Hi, we sell 1/16 tank upper hulls and turrets online, and buyers keep asking for something to drive them on. I'd like a radio-controlled tracked chassis that works out of the box, with battery, 2.4 GHz receiver and engine sound. Plan for 20,000 a year at about €45 each, ex works. We have our own moulding hall, toolroom and assembly line. Around us are the usual suppliers for sheet metal, turning, castings, rubber, extrusions, springs, powder metal, headed parts, gears, printing and electronics.

It carries 1.2 kg of upper hull and turret. These take 3 mm screws from below at six points: pairs 62, 106 and 106 mm apart, 54, 64.5 and 64.5 mm above the ground. The first pair is 14 mm ahead of the front wheel axle, the others 112 and 297 mm behind the first. There's 222 mm between the skirts, 126 mm between the sponsons over the tracks, and 95 mm from ground to deck. To look right it needs six 44 mm road wheels a side, spaced 56, 68, 70, 69 and 57 mm, with the drive at the rear. Keep it under 1.7 kg with battery, so the parcel stays in the cheap band.

It runs on 7.4 V, because our chargers do, and should play for half an hour. I want 0.5 m/s on the flat, a 15 degree ramp, turns on the spot on carpet, and wheels that give 3 mm over a bump with the hull on. Dry ground only. Returns are what kill us. A stone in a track mustn't wreck the drive, the battery mustn't knock about in the post, and a customer should be able to change battery, wheels and track links at home.

---

**What the tracks have to pull**

At the mass limit the tank weighs 1.7 + 1.2 = 2.9 kg, or 28.4 N. A 15 degree ramp asks 28.4 x sin 15 = 7.4 N of both tracks together. Turning on the spot is harder. With a friction of 0.8 on carpet and 320 mm of track on the ground, the turning moment is 0.8 x 28.4 x 0.32 / 4 = 1.8 N m. Over track centres 177 mm apart, that is 10.3 N a track.

The sprocket has 11 teeth for a pitch of 11.7 mm, so its pin circle has a radius of 20.8 mm and it needs 10.3 x 0.0208 = 0.21 N m. I design for 0.3 N m working.

**Two motors in a hull that is too narrow for them**

One motor a side steers without a differential. A 380 can motor is cheap and runs at 16,000 rpm on 7.4 V. Each gearbox is 23.2 mm wide over its plates, and the motor with its tail takes 39.4 mm more. End to end, two sets need 125 mm. The sponsons leave 126 mm, or 122 mm inside 2 mm walls, so that layout loses. Motors laid lengthwise would need bevel gears.

Instead the motors lie across the hull and pass each other. One sits high and behind, the other low and forward. Their axes are 28.6 mm apart for cans of 27.7 mm. Both mesh with a first wheel in the same place, so both sides share gears, pins and covers.

**Fifty to one under a low deck**

Four spur stages, 10:45, 14:36, 14:36 and 15:25, give 49.6:1. The motor's working 10 mN m then gives about 10 x 49.6 x 0.6 = 0.3 N m, if the train is 60 % efficient. Free speed is 16,000 / 49.6 = 323 rpm, or 0.69 m/s of track. Three stages could reach the ratio, but after the same first stage the other two would need 3.3:1 each, with wheels of about 38 and 51 mm. The larger, on the sprocket's axis 52 mm up, would cut through the floor. With four, none exceeds 30 mm, and the box tops out 86 mm above the ground.

The gears alternate acetal and nylon, which run together more quietly than like on like. The last wheel is sintered steel. If a blocked track lets the torque reach 1 N m for a moment, its tooth force is 1 / 0.0125 = 80 N. That is about 80 / (5.3 x 1 x 0.35) = 43 MPa in the acetal pinion, which yields near 65. The plates are stamped from 1.2 mm galvanised steel, so each plate's die sets its centre distances.

The 8 mm output shaft runs in a bronze bush that passes through the plate into the tub's wall, close to the sprocket. A plastic cap bush holds the inner end.

**A stone in the track**

There are two guards. The motor driver chops the current at 4.5 A, which holds the sprocket to about 0.56 N m. That does nothing about the spinning rotor, so the first wheel drives its gear through four springy fingers that ratchet at about 1 N m on the sprocket. At the sprocket itself the clutch would have to hold 11 times the torque.

**Tracks that don't spend the mass budget**

A link has about 1.2 cm³ of material. In zinc, 164 links would weigh 1.3 kg and leave only 0.4 kg for the rest. In acetal they weigh 0.28 kg and come finished from the mould, which the price needs too. Each hinges on a 1.2 mm stainless pin, pressed into one link and free in the next, so a customer can change a single link.

The idler sits on a crank with 18 serrations, which takes up wear. In reverse both runs pull on it. If the clutch slips, that is 2 x 48 N at 24.5 mm from the tub's seat, or 2.35 N m. If the 6 mm spigot took it all, it would see about 125 MPa. That is too much even for glass-filled nylon once it is damp, so the crank is die-cast zinc.

**Wheels that give**

Each wheel hangs on a 17 mm trailing arm that swings 35 degrees. A coil of 1 mm wire gives about 1.7 N mm a degree. An average wheel load of 2.4 N makes 40 N mm, which the spring, wound 15 degrees beforehand, balances 8 to 15 degrees above the lower stop, depending on how far the coil settles on its hub.

The worst case is the tank rocking on one pair of wheels, 14.2 N each. That acts 26 mm outside the pivot's root and puts 14.2 x 26 / 6.3 = 59 MPa in a 4 mm pivot. A peg moulded on the tub would break, since ABS yields near 40 MPa. The arms therefore turn on steel shoulder screws, and are glass-filled nylon themselves.

**One tub, few tools**

The tub is a single ABS moulding with a slide for each side. It carries the arm housings, roller posts, hull posts, gearbox bosses and battery bay. A folded metal tub would need all of those as added parts. Walls have 0.6 degrees of draft. Road wheels, idlers and sprockets are each split in two halves, so that the hollow between their two faces needs no collapsing core. Pins and axles are headed, and output shafts turned.

**Battery, board and leads**

A two-cell 3,500 mAh pack lies in a bay in the belly, between ribs and walls that keep it from sliding in the post. A moulded cover walls it off from the receiver board. Current is to run through a 15 A fuse and a transistor that the main switch turns on, then to a driver for each motor. Motor leads are 18 AWG. Leads end in keyed plugs, and the board's sockets for motors, switch and sound face out through windows in the bay. A four-pin socket feeds the turret.

Motors, pack, speaker, switch, connectors, screws, standoffs and gear pins are bought.

**Building and mending it**

The gearboxes are closed on the bench, lowered in, slid outward through the wall and screwed down, right one first. The rear plate follows, then arms, wheels, idlers, rollers and sprockets. The track is pinned as an open length, laid round and closed with its last pin. Speaker, switch, board, pack and hatch come last.

The battery is behind one screw. With the track opened, a 2.5 mm hex key takes out a wheel's axle, and that bares the arm's screw.

**Check against the brief**

- Wheel spacing and 7.4 V supply: met, with six wheels a side, drawn at 44 mm and spaced 56, 68, 70, 69 and 57 mm, and two cells in series.
- Hull screw points: met across and along, missed in height. The heights are right only before the springs are loaded. With the hull on, the tail is estimated to settle by up to 6 mm. The arms' seats on the tub must be turned down by as much as each arm settles, and the track's slack worked out again. This is still missing from the model below, and holds up its release.
- Payload 1.2 kg: to be tested, with the tank rocking on one pair of wheels, since the pivot screws then lever on ABS bosses.
- Receiver and engine sound: of the board's electronics, only the sockets and motor drivers are in the model yet. The receiver, amplifier, converter, fuse and transistor must still be chosen and laid out, and the firmware is still to be written. There is no transmitter either; the client is to be asked whether one goes in the box. The assembly line pushes the speaker's plug into its socket and lays both on the tub's floor, since with the plug loose the tank would make no sound.
- Skirts 222 mm: met, 216.6 over the track. Sponsons 126 mm: 125.4 nominal, which is only 0.3 a side, so the moulded tub's warp is to be tested. Behind the tracks the rear plate keeps to the tub's 125.4 as well, since 132 would be 6 too much if the sponsons reach that far back. Its fit between the sponsons' ends is to be tested too. Deck 95 mm: met, 86.3.
- Mass 1.7 kg: 1.58 kg estimated, to be weighed.
- 0.5 m/s: met by estimate. The 0.69 m/s of free speed drops by a seventh if the motor stalls near 70 mN m, which leaves 0.59 at working torque.
- Ramp and turning on carpet: the torque is there, 14.4 N a track against 10.3. The grip of hard acetal pads on a smooth ramp is to be tested. It takes a friction of tan 15 = 0.27; if they give less, the links need rubber pads.
- 3 mm of bump: about 4.4 mm is left at the rear arms, which sit deepest; to be tested.
- Half an hour: not shown, with nothing to spare under steady hard driving. At 3 A a motor, 1,800 mAh would last 1.8 / 6 = 0.3 h, or 18 minutes. The pack therefore holds 3.5 Ah and bears the 10.5 A that motors, turret and board can draw together, which only some dearer cells of the same size do. The motors use 6 x 0.5 = 3 Ah of it, which leaves (3.5 - 3) / 0.5 = 1 A on average for receiver, sound and turret; the half hour is to be timed with all of them on. The turret's socket alone allows 1 A, so the client must say what it draws on average.
- Blocked track: to be tested. Warm and damp, the clutch may slip at 0.64 N m, close above the 0.56 peak. The tub's wall round the idler crank is the other weak spot. Its stress under the 2.35 N m must be worked out before release, and the boss thickened if the ABS would yield.
- Battery in the post: held on all sides; a drop test is still to be done.
- Home repair: met for the battery. Wheels and links need a thin punch to press a track pin out, and how well a pin grips the second time is to be tested. The crank's 20 degree steps make track tension coarse.
- 20,000 a year: that takes 164 x 20,000 = 3.3 million links, and the mould cavities and cycle time for them are still to be worked out.
- €45: not costed, and parts and labour must be priced before the tools are ordered. Moulded links, stamped plates, shared gearbox parts and the one-piece tub serve it; the dearer cells count against it.

design.py (build123d, millimetres) builds the pieces and their assembly, and ends with product, the parts list, where each made piece names the folder of its shop programs. Its other words: bodies: what moves as one, the first standing still; joins: how the copies of a body hold; joints: a tree, each at 0 in the pose drawn; holds_by: the pair that keeps a setting, or hand, or load; stops: copies that meet at the end of a range; loops: pins that close a linkage; couples: gears, screws, belts and cables; rolls: how it runs on the floor; springs: their two ends; cables: drawn only; order: each copy with the way it comes from, and how far; show: about six seconds of the product at work; along: threaded on before the wire is fixed; carries: the load of its use; yearly: how many are made in a year; spec: the ratings, loads, sizes and flows of such a product; turn: leaves its place by turning; drives: what moves each axis; tools: tool points with their payload. Part 1 of 3:

FILE: design.py
"""Tracked lower chassis of a 1/16 radio-controlled tank. The nose points to -x; side -1 is the left, side 1 the right."""
from functools import cache
from math import acos, asin, atan2, cos, degrees, dist, hypot, pi, prod, radians, sin, sqrt, tan

from build123d import *


SIDES = {"left": -1, "right": 1}
DRAFT = 0.6  # on moulded walls
LEAN = tan(radians(DRAFT))
SHUT_OFF = 3  # on faces where the halves of a mould close on each other
WALL = 2.0
PRESS, KNURL_PRESS = 0.06, 0.03  # on the diameter; a knurl stands 0.1 a side higher, and bites
PLAY = 0.2  # of a moulded piece on its pin, and at each of its ends
PILOT, CLEAR = 2.3, 3.2  # for 2.9 and 3 mm tapping screws
SMALL_PILOT, SMALL_CLEAR = 1.75, 2.4  # for 2.2 tapping screws

# Tub
TUB_Y, ROOM_Y = 62.7, 60.3
BELLY_Z, PANEL_Z, RIM_Z = 30.0, 27.8, 78.0
FLOOR_Z, SUNK_Z = BELLY_Z + WALL, PANEL_Z + 2.3  # the floor follows the beams, the well and the panel of the belly
BILGE_Y, BILGE_Z = 57.8, 41.0
NOSE_X, NOSE_Z, CHIN_X, TAIL_X = -204.0, 53.0, -171.0, 214.0
CHEEK_X, CHEEK_INSET = -112.0, 0.8
FAIRING, FAIRING_Y = [(TAIL_X, BELLY_Z), (239, 38), (245, 52.5), (242.4, 56)], 56.5  # the block behind each final drive, and its inner face
SIDE_OUTLINE = [(NOSE_X, NOSE_Z), (CHIN_X, BELLY_Z), *FAIRING, (243.9, 65), (222, RIM_Z), (221, RIM_Z - 2), (202.5, RIM_Z - 2),
                (202, RIM_Z), (-141, RIM_Z), (-141.5, RIM_Z + 1), (-145, RIM_Z + 1), (NOSE_X, NOSE_Z + 3.5)]
HULL_POSTS = [(-174, 31, 54), (-62, 53, 64.5), (123, 53, 64.5)]  # x, y to each side, top
POST_SEAT, POST_SEAT_D = 4.0, 5.8  # how far under a post's top the pan head of an ISO 7049 ST2.9 or ISO 7045 M3 screw bears, and the bore there
STRUT_X, STRUT_YS, STRUT_PEGS = -150.0, (-39.5, -23.5, 23.5, 39.5), (1.5, 6.5)
HOUSING_IN, HOUSING_OUT, POCKET_Y = 46.0, 66.8, 62.5
STATION_RING, RING_FOOT, SPRUE_D, SPRUE_Z = (-1.5, 54.0), 26.6, 2.6, 26.3
BEAM_TOP, BEAM_FOOT = 7.0, 4.5  # half widths of a cross beam
CHANNEL_TOP, CHANNEL_FOOT, CHANNEL_END = 5.6, 4.6, 56.3  # half widths of the channel over it, and how far out that runs
WALL_HOLES = [(-161, 58.5), (-155, 63), (-149.5, 70), (-109, 57), (-102.5, 61.5), (-99.5, 51.5)]

# Battery bay and hatch
BAY_X0, BAY_X1, BAY_Y, BAY_W, BAY_Z, BAY_WALL = -9.0, 121.0, -12.5, 57.0, 50.5, 1.8
HATCH_X0, HATCH_X1, HATCH_W, HATCH_T, HATCH_GAP = -13.0, 125.0, 58.0, 1.8, 0.25
HATCH_SCREW_X, HATCH_CUP_Z, TONGUE_Y, TONGUE_W, TONGUE_L = -19.5, 31.6, 15.0, 8.0, 1.6
HATCH_RIB, HATCH_RIB_YS = (1.2, 3.0), (BAY_Y - 25.6, -2.6, BAY_Y + 25.6)  # the pack lies between the first two
INSERT_D, INSERT_L = 4.0, 6.0  # M3 heat-set insert
SEAT_AT, VENT_AT = (34.0, 1.0), (25.0, -32.0)
WINDOWS, WINDOW_Z = {-1: (0.4, 38.6), 1: (1.4, 29.6)}, 45.0  # in the bay's side walls: the board's sockets face out through them
PACK, PACK_AT = (68.0, 37.0, 18.6), (84.6, -20.2)  # two 18650 cells
BOARD, BOARD_CORNER, BOARD_AT = (52.0, 51.0, 1.6), 2.0, (20.5, BAY_Y, 36.3)
BOARD_HOLES, BOARD_TOP = [(-22.5, -21), (-22.5, 21), (22.5, -21), (22.5, 6.5)], BOARD_AT[2] + BOARD[2]
GUARD_Z, GUARD_T, PARTITION_X = 32.9, 1.2, 47.0  # the cover that shuts the board off from the pack
# Standard connectors as width, height and how deep they mate: Amass XT30 (15 A), JST XH (3 A) and JST PH (2 A)
XT30, XH2, PH2, PH4 = (10.2, 5.2, 6.0), (7.4, 6.1, 5.0), (5.9, 4.8, 4.5), (9.9, 4.8, 4.5)
# The pins of their angled sockets: how far behind the mouth, how far aside, and the hole
PACK_PINS = [(13.1, -2.5, 1.9), (13.1, 2.5, 1.9), (3.1, -5.5, 1.0), (3.1, 5.5, 1.0)]
MOTOR_PINS = [(14.1, -2.5, 1.9), (14.1, 2.5, 1.9), (9.1, -5.5, 1.0), (9.1, 5.5, 1.0)]
SWITCH_PINS, SOUND_PINS, HULL_PINS = [(7.6, y, 1.0) for y in (-1.25, 1.25)], [(6.25, y, 0.75) for y in (-1, 1)], [(6.25, y, 0.75) for y in (-3, -1, 1, 3)]
MOUTH_Y, POWER_PLUG_L, SMALL_PLUG_L = 28.0, 13.5, 8.0
SOCKETS = {"pack": ((26.0, 18.0), 0, PACK_PINS), "left": ((1.5, MOUTH_Y), 90, MOTOR_PINS), "right": ((10.5, -MOUTH_Y), -90, MOTOR_PINS),  # mouth on the board, and the way it faces
           "switch": ((-7.0, -MOUTH_Y), -90, SWITCH_PINS), "sound": ((-15.5, -MOUTH_Y), -90, SOUND_PINS), "hull": ((-12.5, MOUTH_Y), 90, HULL_PINS)}
BRIDGE, BRIDGES_AT = (4.4, 9.7, 1.1), {name: (SOCKETS[name][0][0], -side * 5.3) for name, side in SIDES.items()}  # HTSSOP-28 motor drivers, each behind its socket
SWITCH, SWITCH_AT, SWITCH_THROW = (19.0, 9.0, 8.5), (118.0, -26.5), 4.0
SWITCH_TAG = (3.0, 3.5, 2.1)  # from the middle, length, height
BRACKET_EARS, BRACKET_EAR_Y, BRACKET_EAR_Z, BRACKET_EAR_T = (-10.5, 10.5), -13.5, 5.5, 2.5
BRACKET_LEAD_IN = 0.3  # at the mouth of each ear's hole, under the screw's head
SPEAKER_BOX, SPEAKER_X, SPEAKER_SEAM, SPEAKER_TOP = (42.0, 88.0), -129.0, 37.0, 49.0
DRIVER_D, DRIVER_Y, SPEAKER_EAR_Y = 34.0, 22.0, 48.5
SPEAKER_PLUG_AT, SPEAKER_SOCKET_AT, CLIP_AT = (-87.0, 28.0, FLOOR_Z), (-87.0, 28.0 + PH2[2], FLOOR_Z), (84.0, 2.0, BAY_Z)

# Rear plate
REAR_KNEE, REAR_TOP, REAR_HALF = (242.2, 54.0), (247.3, 82.0), TUB_Y  # on the inner face of the upright, which fits between the sponsons like the tub
REAR_SCREW, REAR_LUG, LUG_Z = (237.5, 58.0), (210.0, 28.0), 40.0
HOOK_Y, HOOK_Z, STOWAGE_X = 39.0, 60.0, 252.0
REAR_Y = ROOM_Y - PLAY

# Track
TRACK_Y, LINKS, PITCH = 88.5, 82, 11.7
LINK_OUT, LINK_IN, PAD_GAP, PAD_Y = 2.5, 1.5, 0.95, 17.0
LUG_Y0, LUG_Y1, LUG_L, KNUCKLE_Y, KNUCKLE_R = 17.2, 19.3, 6.4, 13.6, 1.5
PIN_D, LINK_POCKET_Y, HORN_H = 1.2, 9.5, 3.5
TRACK_START, LINK_BEND = -144.6, (-10, 40)  # where the first pin lies on the ground, and how far a link bends outward and inward
KNUCKLE_X = PITCH - PLAY / 2  # a pin that is pulled against its knuckle stands at the pitch

# Running gear
WHEEL_XS, WHEEL_R, RIM_R, WHEEL_GAP, WHEEL_HALF = (-160, -104, -36, 34, 103, 160), 22.0, 19.3, 2.0, 12.0
WHEEL_Z = LINK_OUT + LINK_IN + WHEEL_R
ARM_L, ARM_DROPS, ARM_SWING = 17.0, (47, 25, 25, 25, 25, 25), 35
ARM_Y, ARM_T, ARM_RECESS, ARM_HUB_D = 67.0, 6.0, 2.3, 6.2
PIVOT_D, PIVOT_L, PIVOT_THREAD, PIVOT_PLAY = 4.0, 14.0, 6.5, 0.1  # the shoulder screw that an arm swings on
PIVOT_HEAD_Y, BOSS_Y, BOSS_R, BOSS_RIB_Y = ARM_Y + ARM_T + PIVOT_PLAY, 50.8, 3.1, 41.0
PEG_R, PEG_D = 8.6, 3.0  # travel stop
SLOT_FLOORS = 5 * [ROOM_Y + 0.3] + [POCKET_Y]  # of each peg's slot; behind the last one the wall has no bilge
WIRE_D, COIL_R, COIL_TURNS, COIL_PITCH, SPRING_LEG, PRELOAD = 1.0, 3.9, 4, 1.2, 5.2, 15  # 27 N mm at the lower stop, 90 at the upper
LEG_WALL, LEG_RAMP = COIL_R + WIRE_D / 2 + 0.02, (2.3, 1.45)  # depth and rise of the ramp that winds the preload in as an arm is pushed on
AXLE_Y, AXLE_D, AXLE_L, AXLE_TAIL_D, AXLE_TAIL_L, AXLE_HEAD = 75.0, 5.0, 15.7, 4.0, 7.5, (7.0, 2.5)
AXLE_PITCH, AXLE_NECK, AXLE_BOSS, HEX_KEY, HEX_DEPTH = 0.7, (3.55, 1.0), 7.4, 2.5, 1.6  # M4 tail, and the socket that all cap screws share
HUB_END, HUB_LIP, JOURNAL_R, SEAT_TAPER = AXLE_Y + PLAY - TRACK_Y, 1.5, 4.1, 1 / 64
CRANK_AT, CRANK_L, CRANK_ANGLE, CRANK_Y, CRANK_D, SERRATIONS = (-199.0, 53.0), 8.0, 247, 64.0, 9.6, 18
IDLER_R, IDLER_HALF, IDLER_RIM, IDLER_WEB, IDLER_HUB_R, IDLER_CAP = 15.5, 8.6, 1.1, (3.7, 5.2), 5.7, (6.0, 7.1)
IDLER_LUGS, IDLER_LUG, IDLER_HOLE, KEY_HOLE = 5, (6.0, 3.0, 3.0), (5.4, 3.8), 3.2  # a lug's foot, tip and height
IDLER_AXLE_Y, IDLER_AXLE_L, IDLER_TAIL_L, IDLER_JOINT, CRANK_EYE_D = 86.0, 5.7, 6.0, -1.0, 6.8
CEMENT_GAP = 0.04  # on the diameter of the seat between an idler's halves
ROLLERS = [(-131, 60, False), (-61, 62, True), (65, 62.5, True)]  # x, z, and whether it stands on a stalk
ROLLER_R, ROLLER_L, ROLLER_WEB, ROLLER_HUB_L, ROLLER_RIBS = 6.0, 6.4, (2.6, 4.4), 5.6, 8
ROLLER_PIN_D, ROLLER_PIN_END, SHORT_POST_Y, STALK_Y = 2.5, 60.6, 73.4, 66.0
STALK_D, STALK_L, CONE_L, CONE_R = 4.6, 30.0, 5.0, (5.2, 3.0)  # the ribbed cone narrows toward the roller
POST_D, STALK_CUP = 5.4, (7.4, 2.5)  # a stalk is cemented over the end of its post
SPROCKET_AT, SPROCKET_TEETH, DRUM_R, SPROCKET_SEAT = (209.0, 52.0), 11, 18.1, 7.5
THRUST_Z = AXLE_Y + AXLE_L - PLAY - TRACK_Y
TYRE_W, TYRE_STRETCH, TYRE_RING = WHEEL_HALF - WHEEL_GAP - 1, 0.45, 0.2
FLANGE_R = WHEEL_R - 0.4  # guides the horns
CRANK_SEAT, CRANK_WEB, CRANK_SPIGOT, SERRATION_H = 8.0, 3.0, (6.0, 6.0), 0.8
CRANK_INSERT_Y = CRANK_Y - CRANK_SPIGOT[1] - PLAY
CRANK_BOSS_D, CRANK_BOSS_Y = 7.6, CRANK_INSERT_Y - INSERT_L - 1.6
SPROCKET_TOOTH = [(DRUM_R - 0.6, 2.2), (19.9, 1.9), (21.8, 0.7)]  # radius and half width at the root, a little inside the pin circle and at the tip; steep where the connectors bear, so that a slack track stays down
RING_Z = LUG_Y0 + 0.15
DISH_STEP, DISH_RIM, DISH_T = (15.4, 16.1), (12.4, 13.3), 2.0  # radius and height where a sprocket's dish begins and ends
SPOKE_Z, SPOKE_W, SPOKE_RIB, SPROCKET_HUB_R, SPROCKET_HUB_Z = DISH_RIM[1] - DISH_T, 4.8, 1.2, 4.7, 15.0

# Gearboxes
PLATE_T, PLATE_Y, GEAR_ROOM, BEND_R = 1.2, 34.5, 20.8, 1.2
FOOT_Z, FOOT_W, FOOT_HOLE = 38.8, 11.0, 6.0
INNER_FEET, OUTER_FEET = [(134.5, 172), (190, 204)], [(134.5, 146)]
FOOT_XS, FOOT_SCREWS = (140, 166, 197), {-1: (140, 197), 1: (166, 197)}
STANDOFFS, STANDOFF_D = [(138.7, 70.0), (183.5, 77.5), (181.0, 40.5)], 4.2
STAGES = [(0.6, 10, 45, 0.4), (0.8, 14, 36, 0.3), (0.8, 14, 36, 0.3), (1.0, 15, 25, 0.3)]  # module, pinion, wheel, shift
LAYERS = [(2.7, 5.5), (6.3, 8.8), (9.5, 13.3), (14.1, 19.6)]  # each stage's wheel, from the inner plate
TRAIN_ANGLES, MOTOR_ANGLES, MOTOR_TURNS = (132, 188, 162), {-1: 0, 1: 240}, {-1: 0, 1: 150}
BACKLASH, GEAR_PIN_D, BUSH_D, BUSH_FLANGE, MAIN_BUSH_D, CAP_BUSH_D = 0.12, 3.0, 5.0, 1.0, 11.0, 10.0
SHAFT_D, SHAFT_FLAT, SHAFT_TIP_D, SHAFT_SHOULDER, SHAFT_END = 8.0, 3.0, 4.0, 65.5, 78.0
MOTOR_D, MOTOR_L, MOTOR_SHAFT, MOTOR_PILOT, MOTOR_HOLES = 27.7, 37.0, 2.3, 10.0, 17.0  # 380 can motor
PINION_Z, PINION_BORE = (2.4, 5.5), MOTOR_SHAFT - 0.02
GEAR_BORE, GEAR_HUB_R, GEAR_WEB, GEAR_FLOAT = GEAR_PIN_D + 0.1, 2.75, 1.7, 0.15
GEAR_ENDS = (BUSH_FLANGE + GEAR_FLOAT, GEAR_ROOM - BUSH_FLANGE - GEAR_FLOAT)
CLUTCH_R, CLUTCH_NOTCHES, CLUTCH_BITE, CLUTCH_FLANK, FINGER_T, FINGER_ANGLE = 10.0, 18, 0.55, 32, 1.6, 70  # greased with the gears and their pins, it slips at about 1 N m on the sprocket
CLUTCH_HUB_D = 10.0  # leaves room for the gate outside the flange of the bush that it runs against
LOBE_R, VALLEY_Z, BOX_X0, BOX_X1 = 16.0, 77.5, 134.5, 224.0
FOLD_Z = FOOT_Z + PLATE_T + BEND_R
COVER_T, COVER_EDGE, COVER_HALF, COVER_BOSS = 1.3, 48.0, GEAR_ROOM / 2 - 0.1, 3.85
SHAFT_TIP_Z, SHAFT_TAP = (-2.5, BUSH_FLANGE + PLAY), 8.5
SHAFT_RELIEF, SHAFT_NECK_Z = 0.2, LAYERS[3][0] - 0.8  # the output gear slides freely up to its knurled seat
SPIGOT_Z = SHAFT_END - TRACK_Y
MAIN_BUSH_L = TUB_Y - PLATE_Y - PLATE_T - GEAR_ROOM  # through plate and tub, so that the wall takes the track's pull
MAIN_BUSH_BORE = SHAFT_D + 0.1  # as sintered and sized; it closes to a running fit when the bush is pressed into its plate
CAN_L = MOTOR_L - 3
TAG_R, TAG_Z = 10.5, -MOTOR_L - 2


def toward(point, length, angle):
    return point[0] + length * cos(radians(angle)), point[1] + length * sin(radians(angle))


def bearing(a, b):
    return degrees(atan2(b[1] - a[1], b[0] - a[0]))


def across(point, y, side, angle=0):
    """The plane at (x, z), y out to that side; its z points outward, and its x rises by angle."""
    return Plane((point[0], side * y, point[1]), x_dir=(cos(radians(angle)), 0, sin(radians(angle))), z_dir=(0, side, 0))


def inward(point, y, side, angle=0):
    return across(point, y, side, angle) * Rot(180, 0, 0)


def centres(stage):
    return stage[0] * (stage[1] + stage[2]) / 2


def on_upright(z):
    return REAR_KNEE[0] + (z - REAR_KNEE[1]) * (REAR_TOP[0] - REAR_KNEE[0]) / (REAR_TOP[1] - REAR_KNEE[1])


PIVOTS = [toward((x, WHEEL_Z), ARM_L, 180 - drop) for x, drop in zip(WHEEL_XS, ARM_DROPS)]
SPRUE_AT = (PIVOTS[3][0] + STATION_RING[0], STATION_RING[1])
REAR_BOSS_Y = ROOM_Y + (REAR_SCREW[1] - 2.5 - FLOOR_Z) * LEAN  # meets the drafted wall
IDLER_AT = toward(CRANK_AT, CRANK_L, CRANK_ANGLE)
GEARS_AT = [SPROCKET_AT]
for stage, angle in zip(STAGES[:0:-1], TRAIN_ANGLES[::-1]):
    GEARS_AT.insert(0, toward(GEARS_AT[0], centres(stage), angle))
MOTOR_AT = {side: toward(GEARS_AT[0], centres(STAGES[0]), angle) for side, angle in MOTOR_ANGLES.items()}
GEAR_Y = PLATE_Y + PLATE_T
SPRING_Y = POCKET_Y + WIRE_D / 2 + 0.25


PIN_CIRCLES = [(SPROCKET_AT, PITCH / 2 / sin(pi / SPROCKET_TEETH)), (IDLER_AT, hypot(IDLER_R + LINK_IN + 0.05, PITCH / 2))]


def climb(pin, wheel, centre, radius, way):
    """The pins from the ground, past the end road wheel, and round the sprocket (way 1) or the idler (-1) to its top."""
    pins = []
    tangent = lambda c, r: bearing(pin, c) - way * degrees(asin(r / dist(pin, c)))
    while dist(pin, centre) > hypot(radius, PITCH):
        headings = [tangent(centre, radius)] + [tangent(wheel, WHEEL_R + LINK_IN)] * (len(pins) < 2)
        pins.append(pin := toward(pin, PITCH, min(headings, key=lambda h: way * h)))
    reach = dist(pin, centre)
    angle = (bearing(centre, pin) + way * degrees(acos((reach ** 2 + radius ** 2 - PITCH ** 2) / (2 * reach * radius))) + 90) % 360 - 90
    while way * (90 - angle) > 0:
        pins.append(toward(centre, radius, angle))
        angle += way * 2 * degrees(asin(PITCH / 2 / radius))
    return pins


def top_run(pin, count, sag):
    """So many pins from the sprocket forward, hanging over the rollers in parabolas of that curvature."""
    rear, front = ((x, z + radius) for (x, z), radius in PIN_CIRCLES)
    xs = [rear[0], *(x for x, _, _ in ROLLERS[::-1]), front[0]]
    rests = [rear, *((x, z + ROLLER_R + LINK_IN + 0.15 + sag * (a - b) * PITCH / 4) for (x, z, _), a, b in zip(ROLLERS[::-1], xs, xs[2:])), front]

    def height(x):
        spans = [z0 + (z1 - z0) * (x - x0) / (x1 - x0) + sag * (x - x0) * (x - x1) for (x0, z0), (x1, z1) in zip(rests, rests[1:]) if x1 <= x <= x0]
        return max(spans + [z + sqrt(max(radius ** 2 - (x - c) ** 2, 0)) for (c, z), radius in PIN_CIRCLES if abs(x - c) < 2 * radius])

    pins = []
    for _ in range(count):
        x = pin[0] - PITCH
        for _ in range(12):
            x = pin[0] - sqrt(max(PITCH ** 2 - (height(x) - pin[1]) ** 2, 0))
        pins.append(pin := (x, height(x)))
    return pins


@cache
def track_joints(run):
    """The pins of one loop as (x, z) when it has run so far: along the ground to the rear, round the sprocket, over the rollers and round the idler. The slack hangs in the top run."""
    start = TRACK_START + run
    ground = [(x, LINK_OUT) for x in (start + k * PITCH for k in range(-LINKS, LINKS)) if WHEEL_XS[0] - PITCH < x < WHEEL_XS[-1] + PITCH]
    rear, front = climb(ground[-1], (WHEEL_XS[-1], WHEEL_Z), *PIN_CIRCLES[0], 1), climb(ground[0], (WHEEL_XS[0], WHEEL_Z), *PIN_CIRCLES[1], -1)
    taut, slack = 0, 0.002
    for _ in range(20):
        sag = (taut + slack) / 2
        *top, end = top_run(rear[-1], LINKS + 1 - len(ground + rear + front), sag)
        taut, slack = (sag, slack) if end[0] < front[-1][0] else (taut, sag)
    loop, first = ground + rear + top + front[::-1], ground.index((start, LINK_OUT))
    return loop[first:] + loop[:first]


def bends(pins):
    """How far the track is bent inward at each pin."""
    headings = [bearing(a, b) for a, b in zip(pins, pins[1:] + pins[:1])]
    return [(after - before + 180) % 360 - 180 for before, after in zip(headings[-1:] + headings, headings)]


TRACK = track_joints(0)
SEATED = next(k for k, pin in enumerate(TRACK) if dist(pin, SPROCKET_AT) < PIN_CIRCLES[0][1] + 0.001)  # the first link on the sprocket
SPROCKET_TURN, IDLER_TURN = bearing(SPROCKET_AT, TRACK[SEATED + 1]) + 180 / SPROCKET_TEETH, 50


def gear_turns(side):
    """How the pinion, the three stepped gears and the output gear stand when their teeth mesh."""
    axes, turns = [MOTOR_AT[side], *GEARS_AT], [SPROCKET_TURN]
    for (_, pinion, wheel, _), driver, driven in zip(STAGES[::-1], axes[-2::-1], axes[::-1]):
        line = bearing(driven, driver)
        turns.insert(0, (line + 180 + 180 / pinion - (turns[0] - line) * wheel / pinion) % (360 / pinion))
    return turns


# Sketches and features that many pieces use


def outline(points, plane=Plane.XY):
    """A polygon; a third number rounds that corner."""
    with BuildSketch(plane) as sketch:
        with BuildLine():
            Polyline(*(point[:2] for point in points), close=True)
        make_face()
        for x, y, radius in (point for point in points if len(point) == 3):
            fillet(sketch.vertices().sort_by_distance((x, y, 0))[0], radius)
    return sketch.sketch


def spun(points):
    """A half section as (radius, z), to revolve about z."""
    return outline(points, Plane.XZ)


def panel(x0, x1, y0, y1, z, radius=0):
    with BuildSketch(Plane.XY.offset(z)) as sketch:
        with Locations(((x0 + x1) / 2, (y0 + y1) / 2)):
            RectangleRounded(abs(x1 - x0), abs(y1 - y0), radius) if radius else Rectangle(abs(x1 - x0), abs(y1 - y0))
    return sketch.sketch


def taper(plane, d, length, mode=Mode.ADD):
    """A drafted boss or cored hole that is d across at the plane and narrows along its z."""
    with Locations(plane):
        Cone(d / 2, d / 2 - length * LEAN, length, align=(Align.CENTER, Align.CENTER, Align.MIN), mode=mode)


def rod(plane, d, length, mode=Mode.ADD):
    with Locations(plane):
        Cylinder(d / 2, length, align=(Align.CENTER, Align.CENTER, Align.MIN), mode=mode)


def up(x=0, y=0, z=0):
    return Plane((x, y, z))


def down(x=0, y=0, z=0):
    return Plane((x, y, z), x_dir=(1, 0, 0), z_dir=(0, 0, -1))


def flatted(radius, flat, z):
    with BuildSketch(Plane.XY.offset(z)) as sketch:
        Circle(radius)
        with Locations((flat, 0)):
            Rectangle(radius, 2 * radius, align=(Align.MIN, Align.CENTER), mode=Mode.SUBTRACT)
    return sketch.sketch


def involute(module, teeth, shift, z):
    """A spur gear of 20 degrees with a tooth on +x."""
    pitch, pressure = module * teeth / 2, radians(20)
    base, tip, root = pitch * cos(pressure), pitch + module * (1 + shift), pitch - module * (1.25 - shift)
    roll = lambda r: sqrt(max(r * r / base ** 2 - 1, 0)) - acos(min(base / r, 1))
    half = lambda r: degrees((module * (pi / 2 + 2 * shift * tan(pressure)) - BACKLASH / 2) / (2 * pitch) + roll(pitch) - roll(r))
    radii = (root, pitch + module * shift, tip)
    with BuildSketch(Plane.XY.offset(z)) as sketch:
        with BuildLine():
            for k in range(teeth):
                rise, fall = ([toward((0, 0), r, 360 * k / teeth + way * half(r)) for r in radii] for way in (-1, 1))
                ThreePointArc(*rise)
                Line(rise[-1], fall[-1])
                ThreePointArc(*fall[::-1])
                Line(fall[0], toward((0, 0), root, 360 * (k + 1) / teeth - half(root)))
        make_face()
    return sketch.sketch


def leg_pocket(way, plane):
    """Room for the coil, with two walls that close in on the spring's leg."""
    wide, tight, end = COIL_R + WIRE_D / 2 + 0.3, LEG_WALL - 0.03, way * (SPRING_LEG + 0.6)
    with BuildSketch(plane) as sketch:
        with BuildLine():
            ThreePointArc((0, wide), (-way * wide, 0), (0, -wide))
            Polyline((0, -wide), (end, -tight), (end, tight), (0, wide))
        make_face()
    return sketch.sketch


def serration(reach):
    """The radial V teeth that lock the idler crank, standing on z = 0."""
    start = CRANK_SPIGOT[0] / 2 + 0.2
    with BuildPart() as tooth:
        extrude(outline([(-0.5, 0), (0.5, 0), (0, SERRATION_H)], Plane.YZ.offset(start)), reach - start, dir=(1, 0, 0))
    return [Rot(0, 0, 360 * k / SERRATIONS) * tooth.part for k in range(SERRATIONS)]


# Hull


@cache
def hull_room():
    """The room inside the bare tub, open at the top and the rear."""
    top = RIM_Z + 30
    half = [(ROOM_Y, FLOOR_Z), (ROOM_Y + (top - FLOOR_Z) * LEAN, top)]
    front = [(BILGE_Y - 1.3, FLOOR_Z), (ROOM_Y + (BILGE_Z - FLOOR_Z) * LEAN, BILGE_Z), half[1]]
    with BuildPart() as room:
        for section, x0, x1, inset in ((front, NOSE_X, CHEEK_X, CHEEK_INSET), (front, CHEEK_X, PIVOTS[-1][0], 0), (half, PIVOTS[-1][0], 260, 0)):
            extrude(outline([(y - inset, z) for y, z in section] + [(inset - y, z) for y, z in section[::-1]], Plane.YZ.offset(x0)), x1 - x0, dir=(1, 0, 0))
        for x, _ in PIVOTS:  # cores the arm housings
            extrude(panel(x - 6.5, x + 7, 0.9 - ROOM_Y, ROOM_Y - 0.9, BILGE_Z), FLOOR_Z - BILGE_Z, taper=DRAFT)
        for side in SIDES.values():  # an arched step in the wall over each final drive
            with BuildSketch(Plane((SPROCKET_AT[0], side * (ROOM_Y + (SPROCKET_AT[1] - FLOOR_Z) * LEAN), SPROCKET_AT[1]), x_dir=(1, 0, 0), z_dir=(0, -1, side * LEAN))):
                with Locations((5, 10)):
                    Rectangle(32, 20, align=(Align.CENTER, Align.MIN))
                Circle(23.5, mode=Mode.SUBTRACT)
            extrude(amount=0.3, both=True)
        extrude(outline([(NOSE_X + WALL, NOSE_Z + 1), (CHIN_X + 0.6, FLOOR_Z), (260, FLOOR_Z), (260, top), (NOSE_X + WALL - 1, top)], Plane.XZ), TUB_Y, both=True, mode=Mode.INTERSECT)
        add(sunken_floor())
    return room.part


def sunken_floor():
    """The driver's well from inside, and the channel over each cross beam."""
    with BuildPart() as hollows:
        loft([well_outline((-166, 17.5), (-80, 17.5), CHANNEL_TOP, 4.5, FLOOR_Z, CHANNEL_END), well_outline((-155, 11.5), (-83, 14), CHANNEL_FOOT, 7, SUNK_Z, CHANNEL_END)], ruled=True)
        for x, _ in PIVOTS[2:]:
            extrude(outline([(x - CHANNEL_TOP, FLOOR_Z), (x - CHANNEL_FOOT, SUNK_Z), (x + CHANNEL_FOOT, SUNK_Z), (x + CHANNEL_TOP, FLOOR_Z)], Plane.XZ), CHANNEL_END, both=True)
    return hollows.part


@cache
def arm_housing(slot_floor):
    """The lobed seat of a right swing arm, and what is hollowed in it: the arm lies along +x, and z runs outward from the tub's middle."""
    gap, shoulder, ramp = degrees(0.15 / PEG_R), PIVOT_HEAD_Y - PIVOT_L, HOUSING_OUT - LEG_RAMP[0]
    tip, depth = shoulder - PIVOT_THREAD - 0.7, HOUSING_OUT - POCKET_Y
    with BuildPart() as housing:
        for at, d in (((0, 0), 12.4), (toward((0, 0), PEG_R - 0.6, -ARM_SWING / 2), 11.6), ((4.4, 3.5), 4)):
            taper(up(*at, BILGE_Y), d, HOUSING_OUT - BILGE_Y)
        extrude(panel(-8, 1, -5.5, 6.9, BILGE_Y, 2), HOUSING_OUT - BILGE_Y, taper=DRAFT)
    with BuildPart() as pocket:
        extrude(leg_pocket(-1, down(z=HOUSING_OUT)), depth)
        extrude(outline([(LEG_WALL - LEG_RAMP[1] / 2, ramp - LEG_RAMP[0] / 2), (LEG_WALL + LEG_RAMP[1], HOUSING_OUT), (COIL_R - 1, HOUSING_OUT)], Plane.YZ.offset(-SPRING_LEG - 0.6)), SPRING_LEG - 0.4, dir=(1, 0, 0))
        draft(pocket.faces().filter_by(lambda face: abs(face.normal_at().Z) < 0.1), Plane.XY.offset(POCKET_Y), -DRAFT)
        revolve(spun([(0, tip), (PILOT / 2, tip), (PILOT / 2, shoulder), (PIVOT_D / 2, shoulder), (PIVOT_D / 2, POCKET_Y - 0.3), (PIVOT_D / 2 + 0.3, POCKET_Y), (0, POCKET_Y)]), Axis.Z)
        with BuildSketch(Plane.XY.offset(HOUSING_OUT)):
            SlotArc(Edge.make_circle(PEG_R, start_angle=gap - ARM_SWING, end_angle=-gap), PEG_D + 0.36)
        extrude(amount=slot_floor - HOUSING_OUT, taper=DRAFT)
    return housing.part, pocket.part


def hatch_outline(grow, z):
    with BuildSketch(Plane.XY.offset(z)) as sketch:
        with Locations(((HATCH_X0 + HATCH_X1) / 2, BAY_Y)):
            Rectangle(HATCH_X1 - HATCH_X0 + 2 * grow, HATCH_W + 2 * grow)
        with Locations((HATCH_SCREW_X + 5, BAY_Y)):
            SlotCenterToCenter(10, 12 + 2 * grow)
    return sketch.sketch


def beam(x):
    return outline([(x - BEAM_TOP, BELLY_Z), (x - BEAM_FOOT, PANEL_Z), (x + BEAM_FOOT, PANEL_Z), (x + BEAM_TOP, BELLY_Z)], Plane.XZ)


@cache
def arm_station():
    """The twin lobes, their collar and the ring on its pad, between a cross beam and its arm housing."""
    with BuildPart() as station:
        with BuildSketch(Plane.XZ.offset(-HOUSING_IN)):
            with Locations((-3.4, BELLY_Z + 1.3), (3.6, BELLY_Z + 1.3)):
                Circle(4.2)
            with Locations((0, BELLY_Z)):
                Rectangle(20, 10, align=(Align.CENTER, Align.MAX), mode=Mode.INTERSECT)
        extrude(amount=HOUSING_IN - BILGE_Y)
        with BuildSketch(Plane.XZ.offset(-HOUSING_IN)):
            with Locations((0, BELLY_Z + 1.2)):
                SlotOverall(16.6, 8.8)
            with Locations((0, BELLY_Z)):
                Rectangle(20, 10, align=(Align.CENTER, Align.MAX), mode=Mode.INTERSECT)
        extrude(amount=1.3)
        x, y = STATION_RING
        extrude(panel(x - 3.2, x + 3.2, y - 3.2, y + 3.2, BELLY_Z, 1), -3)
        rod(up(x, y, RING_FOOT), 4.6, 1)
        rod(up(x, y, RING_FOOT), SPRUE_D, 0.8, Mode.SUBTRACT)
    return station.part


def nose_fittings():
    """V ridge, strut brackets, tow eyes and plough mounts on the right half of the lower nose plate."""
    with BuildPart() as nose:
        extrude(outline([(-168, 0), (-176, 20), (-176, 46), (-177.6, 46), (-177.6, 19.7), (-169.7, 0)], Plane.XY.offset(BELLY_Z + 6)), 8, dir=(0, 0, -1), taper=DRAFT)
        extrude(outline([(-180, BELLY_Z + 4.6), (-170, BELLY_Z - 2.1), (-180, BELLY_Z - 2.1)], Plane.XZ), 50, both=True, mode=Mode.SUBTRACT)
        for y in STRUT_YS[2:]:
            loft([panel(-186, -178, y - 2.4, y + 2.4, 41), panel(-183, -179.5, y - 1.4, y + 1.4, BELLY_Z)])
        for x0, x1, y0, y1, z in ((-199, -194, 27, 29, 44), (-196.5, -194, 8.5, 11, 45), (-192, -181, 52, 54, 36), (-180, -173, 47.5, 49.5, 30.5), (-170, -160, 50.5, 55, 27.6)):
            extrude(panel(x0, x1, y0, y1, z), max(BELLY_Z + 1 + (CHIN_X - x0) * 0.7 - z, 3), taper=-DRAFT)
    return nose.part


def wall_fittings():
    """Idler seat, roller posts and the final drive's ring, on the right wall."""
    idler = across(CRANK_AT, 0, 1, CRANK_ANGLE)
    with BuildPart() as fittings:
        for d, y in ((CRANK_BOSS_D, CRANK_BOSS_Y), (CRANK_D, BILGE_Y - 1)):
            rod(idler.offset(y), d, BILGE_Y - y)
            extrude(panel(CRANK_AT[0] + 2, CRANK_AT[0] + d / 2 + 0.1, y, ROOM_Y, CRANK_AT[1]), -4.7)
        taper(idler.offset(BILGE_Y), CRANK_D, CRANK_Y - BILGE_Y)
        add([idler.offset(CRANK_Y) * tooth for tooth in serration(CRANK_D / 2 - 0.15)])
        for x, z, stalked in ROLLERS:
            taper(across((x, z), TUB_Y - CHEEK_INSET - 0.2, 1, 90), POST_D, (STALK_Y if stalked else SHORT_POST_Y) - TUB_Y + CHEEK_INSET + 0.2)
        with BuildSketch(across(SPROCKET_AT, TUB_Y - 0.2, 1, 90)):
            Circle(15.5)
            Circle(13.7, mode=Mode.SUBTRACT)
        extrude(amount=2.7)
    return fittings.part


def floor_bosses():
    """Where the gearboxes, the rear plate and the speaker box stand, as (x, y, top, hole) on the right half. The wall plate only rests on its boss."""
    feet = [*((x, PLATE_Y - FOOT_HOLE) for x in FOOT_XS), (FOOT_XS[0], GEAR_Y + GEAR_ROOM - FOOT_HOLE)]
    return [*((*foot, FOOT_Z, PILOT) for foot in feet), (*REAR_LUG, LUG_Z, PILOT), (SPEAKER_X, SPEAKER_EAR_Y, SPEAKER_SEAM, SMALL_PILOT)]


def pivot_boss(x, z):
    """Lies in its channel against the wall, and holds the shoulder and the thread of a pivot screw."""
    top = BOSS_R - (z + BOSS_R - SUNK_Z) * LEAN
    with BuildPart() as boss:
        extrude(outline([(x - BOSS_R, SUNK_Z), (x + BOSS_R, SUNK_Z), (x + top, z + BOSS_R, top - 0.2), (x - top, z + BOSS_R, top - 0.2)], Plane.XZ.offset(-BOSS_Y)), ROOM_Y + 1 - BOSS_Y, dir=(0, 1, 0))
        extrude(outline([(BOSS_Y, SUNK_Z), (BOSS_Y + BOSS_R - top, z + BOSS_R), (BOSS_Y, z + BOSS_R)], Plane.YZ.offset(x)), BOSS_R, both=True, mode=Mode.SUBTRACT)
    return boss.part


def inner_fittings():
    """Pivot bosses with their ribs, gussets, wall pad, hull posts and floor bosses of the right half."""
    with BuildPart() as fittings:
        add([pivot_boss(*pivot) for pivot in PIVOTS])
        for x, _ in PIVOTS[1:]:
            extrude(panel(x - 0.7, x + 0.7, BOSS_RIB_Y, BOSS_Y + 1, SUNK_Z), FLOOR_Z - 0.2 - SUNK_Z)
        for x0, x1, y0, y1, top in ((46.6, 48.4, 48, ROOM_Y + 1, 65), (-177, -175.2, 44, ROOM_Y, 58)):
            loft([panel(x0, x1, y0, y1, FLOOR_Z), panel(x0 + 0.4, x1 - 0.4, y1 - 1.2, y1, top)])
        with BuildSketch(Plane((-77.5, ROOM_Y - 0.5, FLOOR_Z), x_dir=(1, 0, 0), z_dir=(0, 1, -LEAN))):
            RectangleRounded(23, 27, 5, align=(Align.CENTER, Align.MAX))
        extrude(amount=1)
        x, y, _ = HULL_POSTS[0]
        extrude(panel(-196, x, y - 0.8, y + 0.8, FLOOR_Z), 17, taper=DRAFT)
        extrude(outline([(-197, 51.5), (-183, 43), (-183, 38), (-197, 48)], Plane.XZ.offset(-55.4)), 0.6, both=True)
        for x, y, top in HULL_POSTS:
            taper(up(x, y, SUNK_Z), 9.2, top - SUNK_Z)
        for x, y, top, hole in floor_bosses():
            taper(up(x, y, SUNK_Z), hole + 4, top - SUNK_Z)
        add(hull_room(), mode=Mode.INTERSECT)
    return fittings.part


def side_holes():
    """What the side slide's pins form in the right wall."""
    with BuildPart() as holes:
        taper(Plane(inward(CRANK_AT, CRANK_Y, 1)), CRANK_SPIGOT[0] + 0.1, CRANK_Y - CRANK_INSERT_Y)
        rod(across(CRANK_AT, CRANK_INSERT_Y - INSERT_L - 0.6, 1), INSERT_D, INSERT_L + 0.6)
        for x, z, _ in ROLLERS:
            rod(across((x, z), BILGE_Y, 1), ROLLER_PIN_D - KNURL_PRESS, 20)
        for at in WALL_HOLES:
            rod(across(at, BILGE_Y, 1), 1.2, TUB_Y - BILGE_Y)
        rod(across(SPROCKET_AT, ROOM_Y, 1), MAIN_BUSH_D + 0.3, 3)
        rod(across(REAR_SCREW, ROOM_Y, 1), SMALL_CLEAR, 3)
        rod(across(REAR_SCREW, TUB_Y - 0.8, 1), 5, 1)
    return holes.part


def boss_core():
    """Hollows the tall first pivot boss from below."""
    x, z = PIVOTS[0]
    with BuildPart() as core:
        extrude(panel(x - BOSS_R + 1.5, x + BOSS_R - 1.5, BOSS_Y + 1.5, BILGE_Y - 1.4, SPRUE_Z), z - PIVOT_D / 2 - 1.5 - SPRUE_Z, taper=DRAFT)
    return core.part


def floor_holes():
    """Screw holes and peg holes in the right half of the floor."""
    with BuildPart() as holes:
        for x, y, top in HULL_POSTS:
            depth = top - POST_SEAT - (PANEL_Z - 2)
            taper(up(x, y, PANEL_Z - 2), POST_SEAT_D + 2 * depth * LEAN, depth)
            rod(down(x, y, top), 5.6, 2)
            rod(down(x, y, top), CLEAR, 5)
        for x, y, top, hole in floor_bosses():
            rod(down(x, y, top), hole, top - FLOOR_Z + 0.6)
        for y in STRUT_YS[2:]:
            for dx in STRUT_PEGS:
                rod(up(STRUT_X + dx, y, BELLY_Z), 2.5, WALL)
    return holes.part


def tub_half():
    stations = [x for x, _ in PIVOTS[1:]]
    places = [across(pivot, 0, 1, -drop) for pivot, drop in zip(PIVOTS, ARM_DROPS)]
    housings, pockets = zip(*([place * solid for solid in arm_housing(floor)] for place, floor in zip(places, SLOT_FLOORS)))
    with BuildPart() as half:
        extrude(outline(SIDE_OUTLINE, Plane.XZ), BILGE_Y, dir=(0, 1, 0))
        extrude(half.faces().sort_by(Axis.Y)[-1], TUB_Y - BILGE_Y, taper=DRAFT)
        extrude(outline([(BILGE_Y, BELLY_Z), (TUB_Y, BILGE_Z), (TUB_Y + 1, BILGE_Z), (TUB_Y + 1, BELLY_Z)], Plane.YZ.offset(NOSE_X)), stations[-1] - NOSE_X, dir=(1, 0, 0), mode=Mode.SUBTRACT)
        extrude(outline([(CHEEK_X - 2, RIM_Z), (-166, 52), (-187, 56), (-187, RIM_Z + 3), (CHEEK_X - 2, RIM_Z + 3)], Plane.XZ.offset(-TUB_Y)), CHEEK_INSET, dir=(0, -1, 0), mode=Mode.SUBTRACT)
        extrude([beam(x).face() for x in stations[1:]], HOUSING_IN, dir=(0, 1, 0))
        add([nose_fittings(), *(Pos(x, 0, 0) * arm_station() for x in stations), *housings])
        add(hull_room(), mode=Mode.SUBTRACT)
        extrude(panel(TAIL_X, TAIL_X + 10, 0, ROOM_Y, FLOOR_Z), -WALL, mode=Mode.SUBTRACT)
        add([wall_fittings(), inner_fittings()])
        add([side_holes(), floor_holes(), boss_core(), *pockets], mode=Mode.SUBTRACT)
    return half.part


def well_outline(front, rear, beam_half, blend, z, reach=HOUSING_IN):
    """The driver's well, blended into the first cross beam; its corners are (x, half width)."""
    x = PIVOTS[1][0]
    half = [front, (x - beam_half, front[1]), (x - beam_half, reach), (x + beam_half, reach), (x + beam_half, rear[1]), rear]
    with BuildSketch(Plane.XY.offset(z)) as well:
        add(outline(half + [(x, -y) for x, y in half[::-1]]))
        corners = well.vertices().filter_by(lambda v: abs(v.Y) < HOUSING_IN - 1).sort_by(Axis.X)
        fillet(corners[2:6], blend)
        ends = well.vertices().sort_by(Axis.X)
        fillet(ends[:2] + ends[-2:], 2)
    return well.sketch


def belly():
    """The driver's well with its scribed escape hatch, the battery panel, and two pips."""
    with BuildPart() as plates:
        loft([well_outline((-167, 18), (-75, 18.5), BEAM_TOP, 4.5, BELLY_Z), well_outline((-155, 11.5), (-79, 14.5), BEAM_FOOT, 7, PANEL_Z)], ruled=True)
        loft([panel(PIVOTS[2][0], PIVOTS[-1][0], -HOUSING_IN + 0.5, 22.5, BELLY_Z), panel(PIVOTS[2][0], PIVOTS[-1][0], 2 - HOUSING_IN, 20, PANEL_Z)])
        with BuildSketch(Plane.XY.offset(PANEL_Z)) as scribe:
            add(outline([(-101, -9.5), (-82, -13), (-82, 13), (-101, 9.5)]))
            fillet(scribe.vertices(), 3)
            offset(amount=-0.6, mode=Mode.SUBTRACT)
        extrude(amount=0.3, dir=(0, 0, 1), mode=Mode.SUBTRACT)
        rod(down(-168.5, 0, BELLY_Z), 4, 2.3)
        for y in (-55, 10):
            rod(down(201.5, y, BELLY_Z), 2.4, 0.3)
    return plates.part


def floor_fittings():
    """Ribs, the speaker's stops, small posts, and the boss for the hatch screw."""
    with BuildPart() as fittings:
        ribs = [(-66, -56, -4.5, -3, 6), (-15.6, -14.4, 32, 42, 6), (-169, -154, 40.4, 41.6, 3), (-166, -160.5, -2, -0.8, 2)]
        for way in (-1, 1):
            face = SPEAKER_X + way * (SPEAKER_BOX[0] / 2 + 0.3)
            ribs += [(face, face + way * 6.5, -2.7, -1.3, 8), (face + way * 5.8, face + way * 7.2, -2, 7, 7)]
        for x0, x1, y0, y1, high in ribs:
            extrude(panel(x0, x1, y0, y1, SUNK_Z), FLOOR_Z + high - SUNK_Z, taper=DRAFT)
        for x in (-164, -158):
            taper(up(x, 46, FLOOR_Z), 3, 14)
        x, y, top = HULL_POSTS[0]
        taper(up(x - 4.5, y + 4, 36.5), 3.8, top - 1 - 36.5)
        rod(down(x - 4.5, y + 4, top - 1), 1.6, 2, Mode.SUBTRACT)
        rod(up(-77, 5, FLOOR_Z), 4, 0.25)
        taper(up(44, 26, FLOOR_Z), 5.6, 16)
        rod(down(44, 26, FLOOR_Z + 16), 2.8, 14, Mode.SUBTRACT)
        with BuildSketch(Plane.XY.offset(BELLY_Z)):
            with Locations((HATCH_SCREW_X + 4, BAY_Y)):
                SlotCenterToCenter(8, 13)
        extrude(amount=HATCH_CUP_Z + WALL - BELLY_Z, taper=DRAFT)
        taper(up(HATCH_SCREW_X, BAY_Y, HATCH_CUP_Z), 2 * INSERT_D, 10)
    return fittings.part


def bay_outside():
    """The battery bay from above: its roof with the square seat, and the posts of the switch bracket."""
    with BuildPart() as bay:
        extrude(panel(BAY_X0, BAY_X1, BAY_Y - HATCH_W / 2 - WALL, BAY_Y + HATCH_W / 2 + WALL, SUNK_Z), FLOOR_Z - SUNK_Z)  # ends the channels, and roofs the hatch's seat
        extrude(panel(BAY_X0, BAY_X1, BAY_Y - BAY_W / 2, BAY_Y + BAY_W / 2, FLOOR_Z), BAY_Z - FLOOR_Z, taper=DRAFT)
        extrude(panel(24, 44, -9, 11, BAY_Z), 1)
        extrude(panel(26, 42, -7, 9, BAY_Z + 1, 2), -0.6, mode=Mode.SUBTRACT)
        rod(up(*SEAT_AT, BAY_Z), 11, 0.9)
        with Locations((*SEAT_AT, BAY_Z + 0.4)):
            with GridLocations(12, 12, 2, 2):
                Cylinder(0.9, 1.4, mode=Mode.SUBTRACT)
        extrude(panel(14, 15.5, BAY_Y - BAY_W / 2 + 1, BAY_Y + BAY_W / 2 - 1, BAY_Z), 0.4)
        extrude(panel(8.6, 9.6, -36, -31.5, BAY_Z), 0.5)
        for x, y in bracket_screws():
            taper(up(x, y, FLOOR_Z), 6, BAY_Z + BRACKET_EAR_Z - FLOOR_Z)
    return bay.part

def bay_windows():
    """They are open down to the hatch, so that the board goes in from below with its sockets."""
    with BuildPart() as windows:
        for way, (x0, x1) in WINDOWS.items():
            extrude(panel(x0, x1, BAY_Y + way * (BAY_W / 2 - 4), BAY_Y + way * (HATCH_W / 2 + HATCH_GAP), PANEL_Z + HATCH_T), WINDOW_Z - PANEL_Z - HATCH_T, taper=SHUT_OFF)
    return windows.part


def bay_inside():
    """What is hollowed from the belly: the bay less its ribs and board bosses, and the seat of the hatch."""
    ceiling = BAY_Z - BAY_WALL
    pack_x, pack_y = PACK_AT[0] - PACK[0] / 2 - 0.4, PACK_AT[1] + PACK[1] / 2 + 0.4
    with BuildPart() as room:
        extrude(panel(BAY_X0 + BAY_WALL, BAY_X1 - BAY_WALL, BAY_Y - BAY_W / 2 + BAY_WALL, BAY_Y + BAY_W / 2 - BAY_WALL, PANEL_Z), ceiling - PANEL_Z, taper=DRAFT)
        fillet(room.edges().filter_by_position(Axis.Z, FLOOR_Z, ceiling + 1), BAY_WALL / 2)
        for x0, x1, y0, y1 in ((pack_x - 1.4, pack_x, -32, -16), (pack_x + 10, pack_x + 55, pack_y, pack_y + 1.4)):  # hold the pack
            extrude(panel(x0, x1, y0, y1, ceiling), -12, taper=DRAFT, mode=Mode.SUBTRACT)
        for x, y in board_screws():
            taper(down(x, y, ceiling), 4.8, ceiling - BOARD_TOP, Mode.SUBTRACT)
            rod(up(x, y, BOARD_TOP), SMALL_PILOT, 9)
        add(bay_windows())
        extrude(hatch_outline(HATCH_GAP, PANEL_Z), HATCH_T)
        taper(up(HATCH_SCREW_X, BAY_Y, PANEL_Z), 9.6, HATCH_CUP_Z - PANEL_Z)
        rod(up(HATCH_SCREW_X, BAY_Y, HATCH_CUP_Z), INSERT_D, INSERT_L + 2)
        with Locations((HATCH_SCREW_X - 5.5, BAY_Y, PANEL_Z)):
            Cone(5.8, 3, 1.2, align=(Align.CENTER, Align.CENTER, Align.MIN))
        for way in (-1, 1):
            extrude(panel(BAY_X1, HATCH_X1 + HATCH_GAP, BAY_Y + way * TONGUE_Y - 4.3, BAY_Y + way * TONGUE_Y + 4.3, FLOOR_Z), PANEL_Z - FLOOR_Z)
    return room.part


def bay_holes():
    """What is hollowed from above: the vent over the board, and the holes for the switch bracket's screws."""
    with BuildPart() as holes:
        rod(down(*VENT_AT, BAY_Z), 6, BAY_WALL)
        for x, y in bracket_screws():
            taper(down(x, y, BAY_Z + BRACKET_EAR_Z), PILOT + 0.1, BRACKET_EAR_Z + (BAY_WALL + 0.3 if x < BAY_X1 else 16))
    return holes.part


def make_tub():
    half = tub_half()
    with BuildPart() as tub:
        add([half, half.mirror(Plane.XZ), belly()])
        for x0, x1, y0 in ((PIVOTS[2][0], HATCH_X0 - 1.5, -42), (HATCH_X1 + 3.5, PIVOTS[-1][0], -24)):  # the floor steps down over the battery panel
            extrude(panel(x0, x1, y0, 15, FLOOR_Z), SUNK_Z - FLOOR_Z, mode=Mode.SUBTRACT)
        add([floor_fittings(), bay_outside()])
        add([bay_inside(), bay_holes()], mode=Mode.SUBTRACT)
        rod(up(*SPRUE_AT, SPRUE_Z), SPRUE_D, PANEL_Z - SPRUE_Z)  # the sprue is cut off in one of the rings
    return tub.part


def board_screws():
    return [(BOARD_AT[0] + x, BOARD_AT[1] + y) for x, y in BOARD_HOLES]


def socket_holes(name):
    """Where a socket's pins pass through the board, as (x, y), diameter."""
    mouth, angle, pins = SOCKETS[name]
    return [(toward(toward(mouth, -back, angle), aside, angle + 90), d) for back, aside, d in pins]


def bracket_screws():
    return [(SWITCH_AT[0] + dx, SWITCH_AT[1] + BRACKET_EAR_Y) for dx in BRACKET_EARS]


REAR_INNER = [(TAIL_X + 0.2, FLOOR_Z + 0.4), (REAR_KNEE[0] - 1, REAR_KNEE[1] + 1.6), (on_upright(REAR_KNEE[1] + 3), REAR_KNEE[1] + 3), REAR_TOP]
REAR_OUTER = [(TAIL_X + 0.2, BELLY_Z), (TAIL_X + 0.6, BELLY_Z), (REAR_KNEE[0] + WALL, REAR_KNEE[1] + 1.4), (REAR_TOP[0] + WALL, REAR_TOP[1])]


def stowage_box(inset):
    """With an inset, the room inside it."""
    z0, z1, y = 58 + inset, 74 - inset, 28 - inset
    with BuildPart() as box:
        loft([outline([(-y, z0), (y, z0), (y, z1), (-y, z1)], Plane.YZ.offset(REAR_KNEE[0] - 2 * inset)),
              outline([(2 - y, z0 + 1.5), (y - 2, z0 + 1.5), (y - 2, z1 - 1.5), (2 - y, z1 - 1.5)], Plane.YZ.offset(STOWAGE_X - inset))])
    return box.part


def fairing():
    """The blunt block behind the right final drive; it lies flush with the end of the tub's wall."""
    front, back = REAR_OUTER[1][0], FAIRING[2][0]
    with BuildPart() as block:
        extrude(outline([REAR_OUTER[1], *FAIRING[1:]], Plane.XZ), REAR_Y, dir=(0, 1, 0))
        extrude(outline([(front, 0), (back, 0), (back, FAIRING_Y + (back - front) * LEAN), (front, FAIRING_Y)]), RIM_Z, dir=(0, 0, 1), mode=Mode.SUBTRACT)
    return block.part


def upright_panel(y0, y1, z0, z1, x):
    return outline([(y0, z0), (y1, z0), (y1, z1), (y0, z1)], Plane.YZ.offset(x))


def before_rear_plate():
    """The room in front of the plate's inner face."""
    with BuildPart() as room:
        extrude(outline([(REAR_LUG[0] - 4, FLOOR_Z + 0.4), *REAR_INNER, (REAR_LUG[0] - 4, REAR_TOP[1])], Plane.XZ), REAR_HALF, both=True)
    return room.part


def rear_fittings():
    """Fork and gusset for the floor screw, boss for the side screw, and ledges for the upper hull, on the right half."""
    (x, y), (screw_x, screw_z), forward = REAR_LUG, REAR_SCREW, (-1, 0, 0)
    with BuildPart() as fittings:
        extrude(upright_panel(y - 3.7, y + 3.7, LUG_Z - 0.12, LUG_Z + WALL + 0.15, x + 17.5), 21, dir=forward, taper=DRAFT)
        with BuildSketch(Plane.XY.offset(LUG_Z - 1)):
            with Locations((x - 3, y)):
                SlotCenterToCenter(6, CLEAR)
        extrude(amount=WALL + 2, mode=Mode.SUBTRACT)
        loft([upright_panel(y - 0.7, y + 0.7, LUG_Z + 1, LUG_Z + 2.3, x + 4), upright_panel(y - 1.05, y + 1.05, LUG_Z + 0.5, LUG_Z + 10, x + 25)])
        extrude(upright_panel(REAR_BOSS_Y - 7.4, REAR_BOSS_Y, screw_z - 2.5, screw_z + 2.5, screw_x + 6.5), 9, dir=forward, taper=DRAFT)
        fillet(fittings.edges(Select.LAST).filter_by(Axis.Y).group_by(Axis.X)[0], 2.2)
        rod(across(REAR_SCREW, REAR_BOSS_Y - 6.2, 1), SMALL_PILOT, 6.2, Mode.SUBTRACT)
        for y0, y1, z0, z1, high in ((31, 39, 76, 77.6, 4), (22, 23.2, 75.5, 81, 1.5), (48, 49.2, 72, 80, 1.5), (52, 53.2, 63, 68, 2)):
            extrude(upright_panel(y0, y1, z0, z1, on_upright(z1) + 0.2), high + 1, dir=forward, taper=DRAFT)
        add(before_rear_plate(), mode=Mode.INTERSECT)
    return fittings.part


def make_rear_plate():
    low, fittings = REAR_KNEE[1] + 3, rear_fittings()
    with BuildPart() as plate:
        add([stowage_box(0), fairing(), fairing().mirror(Plane.XZ)])
        add(before_rear_plate(), mode=Mode.SUBTRACT)
        extrude(outline(REAR_INNER + REAR_OUTER[::-1], Plane.XZ), REAR_Y, both=True)
        extrude(outline([(on_upright(low), low), REAR_TOP, REAR_OUTER[-1], (on_upright(low) + WALL, low)], Plane.XZ), REAR_HALF, both=True)
        add(stowage_box(WALL), mode=Mode.SUBTRACT)
        with Locations(Plane.YZ.offset(STOWAGE_X - WALL)):
            with Locations((0, 64.5)):
                with GridLocations(7.5, 1, 6, 1):
                    Cylinder(2.3, 1.2, mode=Mode.SUBTRACT)
        add([fittings, fittings.mirror(Plane.XZ)])
        extrude(upright_panel(-0.6, 0.6, REAR_KNEE[1] + 0.3, REAR_KNEE[1] + 2.5, REAR_KNEE[0] + 0.8), 3.6, dir=(-1, 0, 0), taper=DRAFT)
        for side in SIDES.values():
            for y, z in ((52.5, 72.5), (46, 68), (31.5, 62)):
                rod(Plane((on_upright(z) + 0.9, side * y, z), z_dir=(-1, 0, 0)), 1.4, 1.2, Mode.SUBTRACT)
            socket = Plane((hook_x(), side * HOOK_Y, HOOK_Z), z_dir=(-1, 0, 0))
            rod(socket, 6, 2.5)
            rod(socket, 2.5, 5, Mode.SUBTRACT)
    return plate.part


def hook_x():
    return on_upright(HOOK_Z) + WALL + 1


def make_tow_hook():
    with BuildPart() as hook:
        with BuildSketch():
            add(outline([(0, -3), (7, -3), (9, -1), (9, 3.5), (7, 3.5), (6.6, 0), (4, 0), (3.4, 3), (0, 3)]))
            with Locations((6.5, -1.5)):
                Circle(0.6, mode=Mode.SUBTRACT)
        extrude(amount=1.8, both=True)
        rod(Plane.YZ.offset(-3), 2.4, 3)
    return hook.part


def make_strut():
    with BuildPart() as strut:
        extrude(panel(-9, 9, -3.5, 3.5, 0), -1.9)
        extrude(panel(-9, 9, -3.5, 3.5, -1.9), -1.9, taper=8)
        extrude(panel(-9, 6, -1.5, 1.5, -3.8), 1.6, mode=Mode.SUBTRACT)
        rod(Plane((-31, 0, -1.9), z_dir=(1, 0, 0)), 3.2, 22.5)
        extrude(panel(-33, -29.5, -1.9, 1.9, 0, 0.8), -3.6)
        for dx in STRUT_PEGS:
            rod(up(dx), 2.4, WALL - 0.1)
    return strut.part


def tongue_section(z0, z1, x):
    """A tongue's leaning flanks, between two heights."""
    half = [(TONGUE_W / 2 - (z - PANEL_Z - HATCH_T) * tan(radians(SHUT_OFF)), z) for z in (z0, z1)]
    return outline(half + [(-y, z) for y, z in half[::-1]], Plane.YZ.offset(x))


def hatch_tongue():
    """Hooks over the floor behind the bay."""
    foot, hook, top = PANEL_Z + HATCH_T, FLOOR_Z + PLAY, FLOOR_Z + 1.8
    with BuildPart() as tongue:
        extrude(outline([(HATCH_X1 - TONGUE_L, foot), (HATCH_X1, foot), (HATCH_X1, hook), (HATCH_X1 + TONGUE_L, hook), (HATCH_X1 + TONGUE_L, top), (HATCH_X1 - TONGUE_L + 0.2, top)], Plane.XZ), TONGUE_W, both=True)
        extrude(tongue_section(foot, top, HATCH_X1), 2 * TONGUE_L, both=True, mode=Mode.INTERSECT)
    return tongue.part


def make_hatch():
    with BuildPart() as hatch:
        extrude(hatch_outline(0, PANEL_Z), HATCH_T)
        taper(up(HATCH_SCREW_X, BAY_Y, PANEL_Z), 9.1, HATCH_CUP_Z - PANEL_Z)
        rod(up(HATCH_SCREW_X, BAY_Y, PANEL_Z), 6.2, 2.4, Mode.SUBTRACT)
        rod(up(HATCH_SCREW_X, BAY_Y, PANEL_Z), CLEAR, 5, Mode.SUBTRACT)
        for y in HATCH_RIB_YS:
            extrude(panel(BAY_X0 + 4, BAY_X1 - 4, y - HATCH_RIB[0] / 2, y + HATCH_RIB[0] / 2, PANEL_Z + HATCH_T), HATCH_RIB[1], taper=DRAFT)
        with Locations((0, BAY_Y - TONGUE_Y), (0, BAY_Y + TONGUE_Y)):
            add(hatch_tongue())
    return hatch.part


def make_board_cover():
    """Lies under the board on its screws, and walls it off from the pack."""
    half, top, plug_y = BAY_W / 2 - BAY_WALL - 0.45, GUARD_Z + GUARD_T, BAY_Y + SOCKETS["pack"][0][1]
    with BuildPart() as cover:
        extrude(panel(BAY_X0 + BAY_WALL + 0.3, PARTITION_X + 1.4, BAY_Y - half, BAY_Y + half, GUARD_Z), GUARD_T)
        extrude(panel(PARTITION_X, PARTITION_X + 1.4, BAY_Y - half, BAY_Y + half, top), BAY_Z - BAY_WALL - 0.6 - top, taper=DRAFT)
        extrude(panel(PARTITION_X - 1, PARTITION_X + 3, plug_y - XT30[0] / 2 - 0.4, plug_y + XT30[0] / 2 + 0.4, BOARD_TOP - 0.4), 12, taper=-DRAFT, mode=Mode.SUBTRACT)
        for x, y in board_screws():
            taper(up(x, y, top), 4.8, BOARD_AT[2] - top)
            rod(up(x, y, GUARD_Z), SMALL_CLEAR, BOARD_AT[2] - GUARD_Z, Mode.SUBTRACT)
    return cover.part
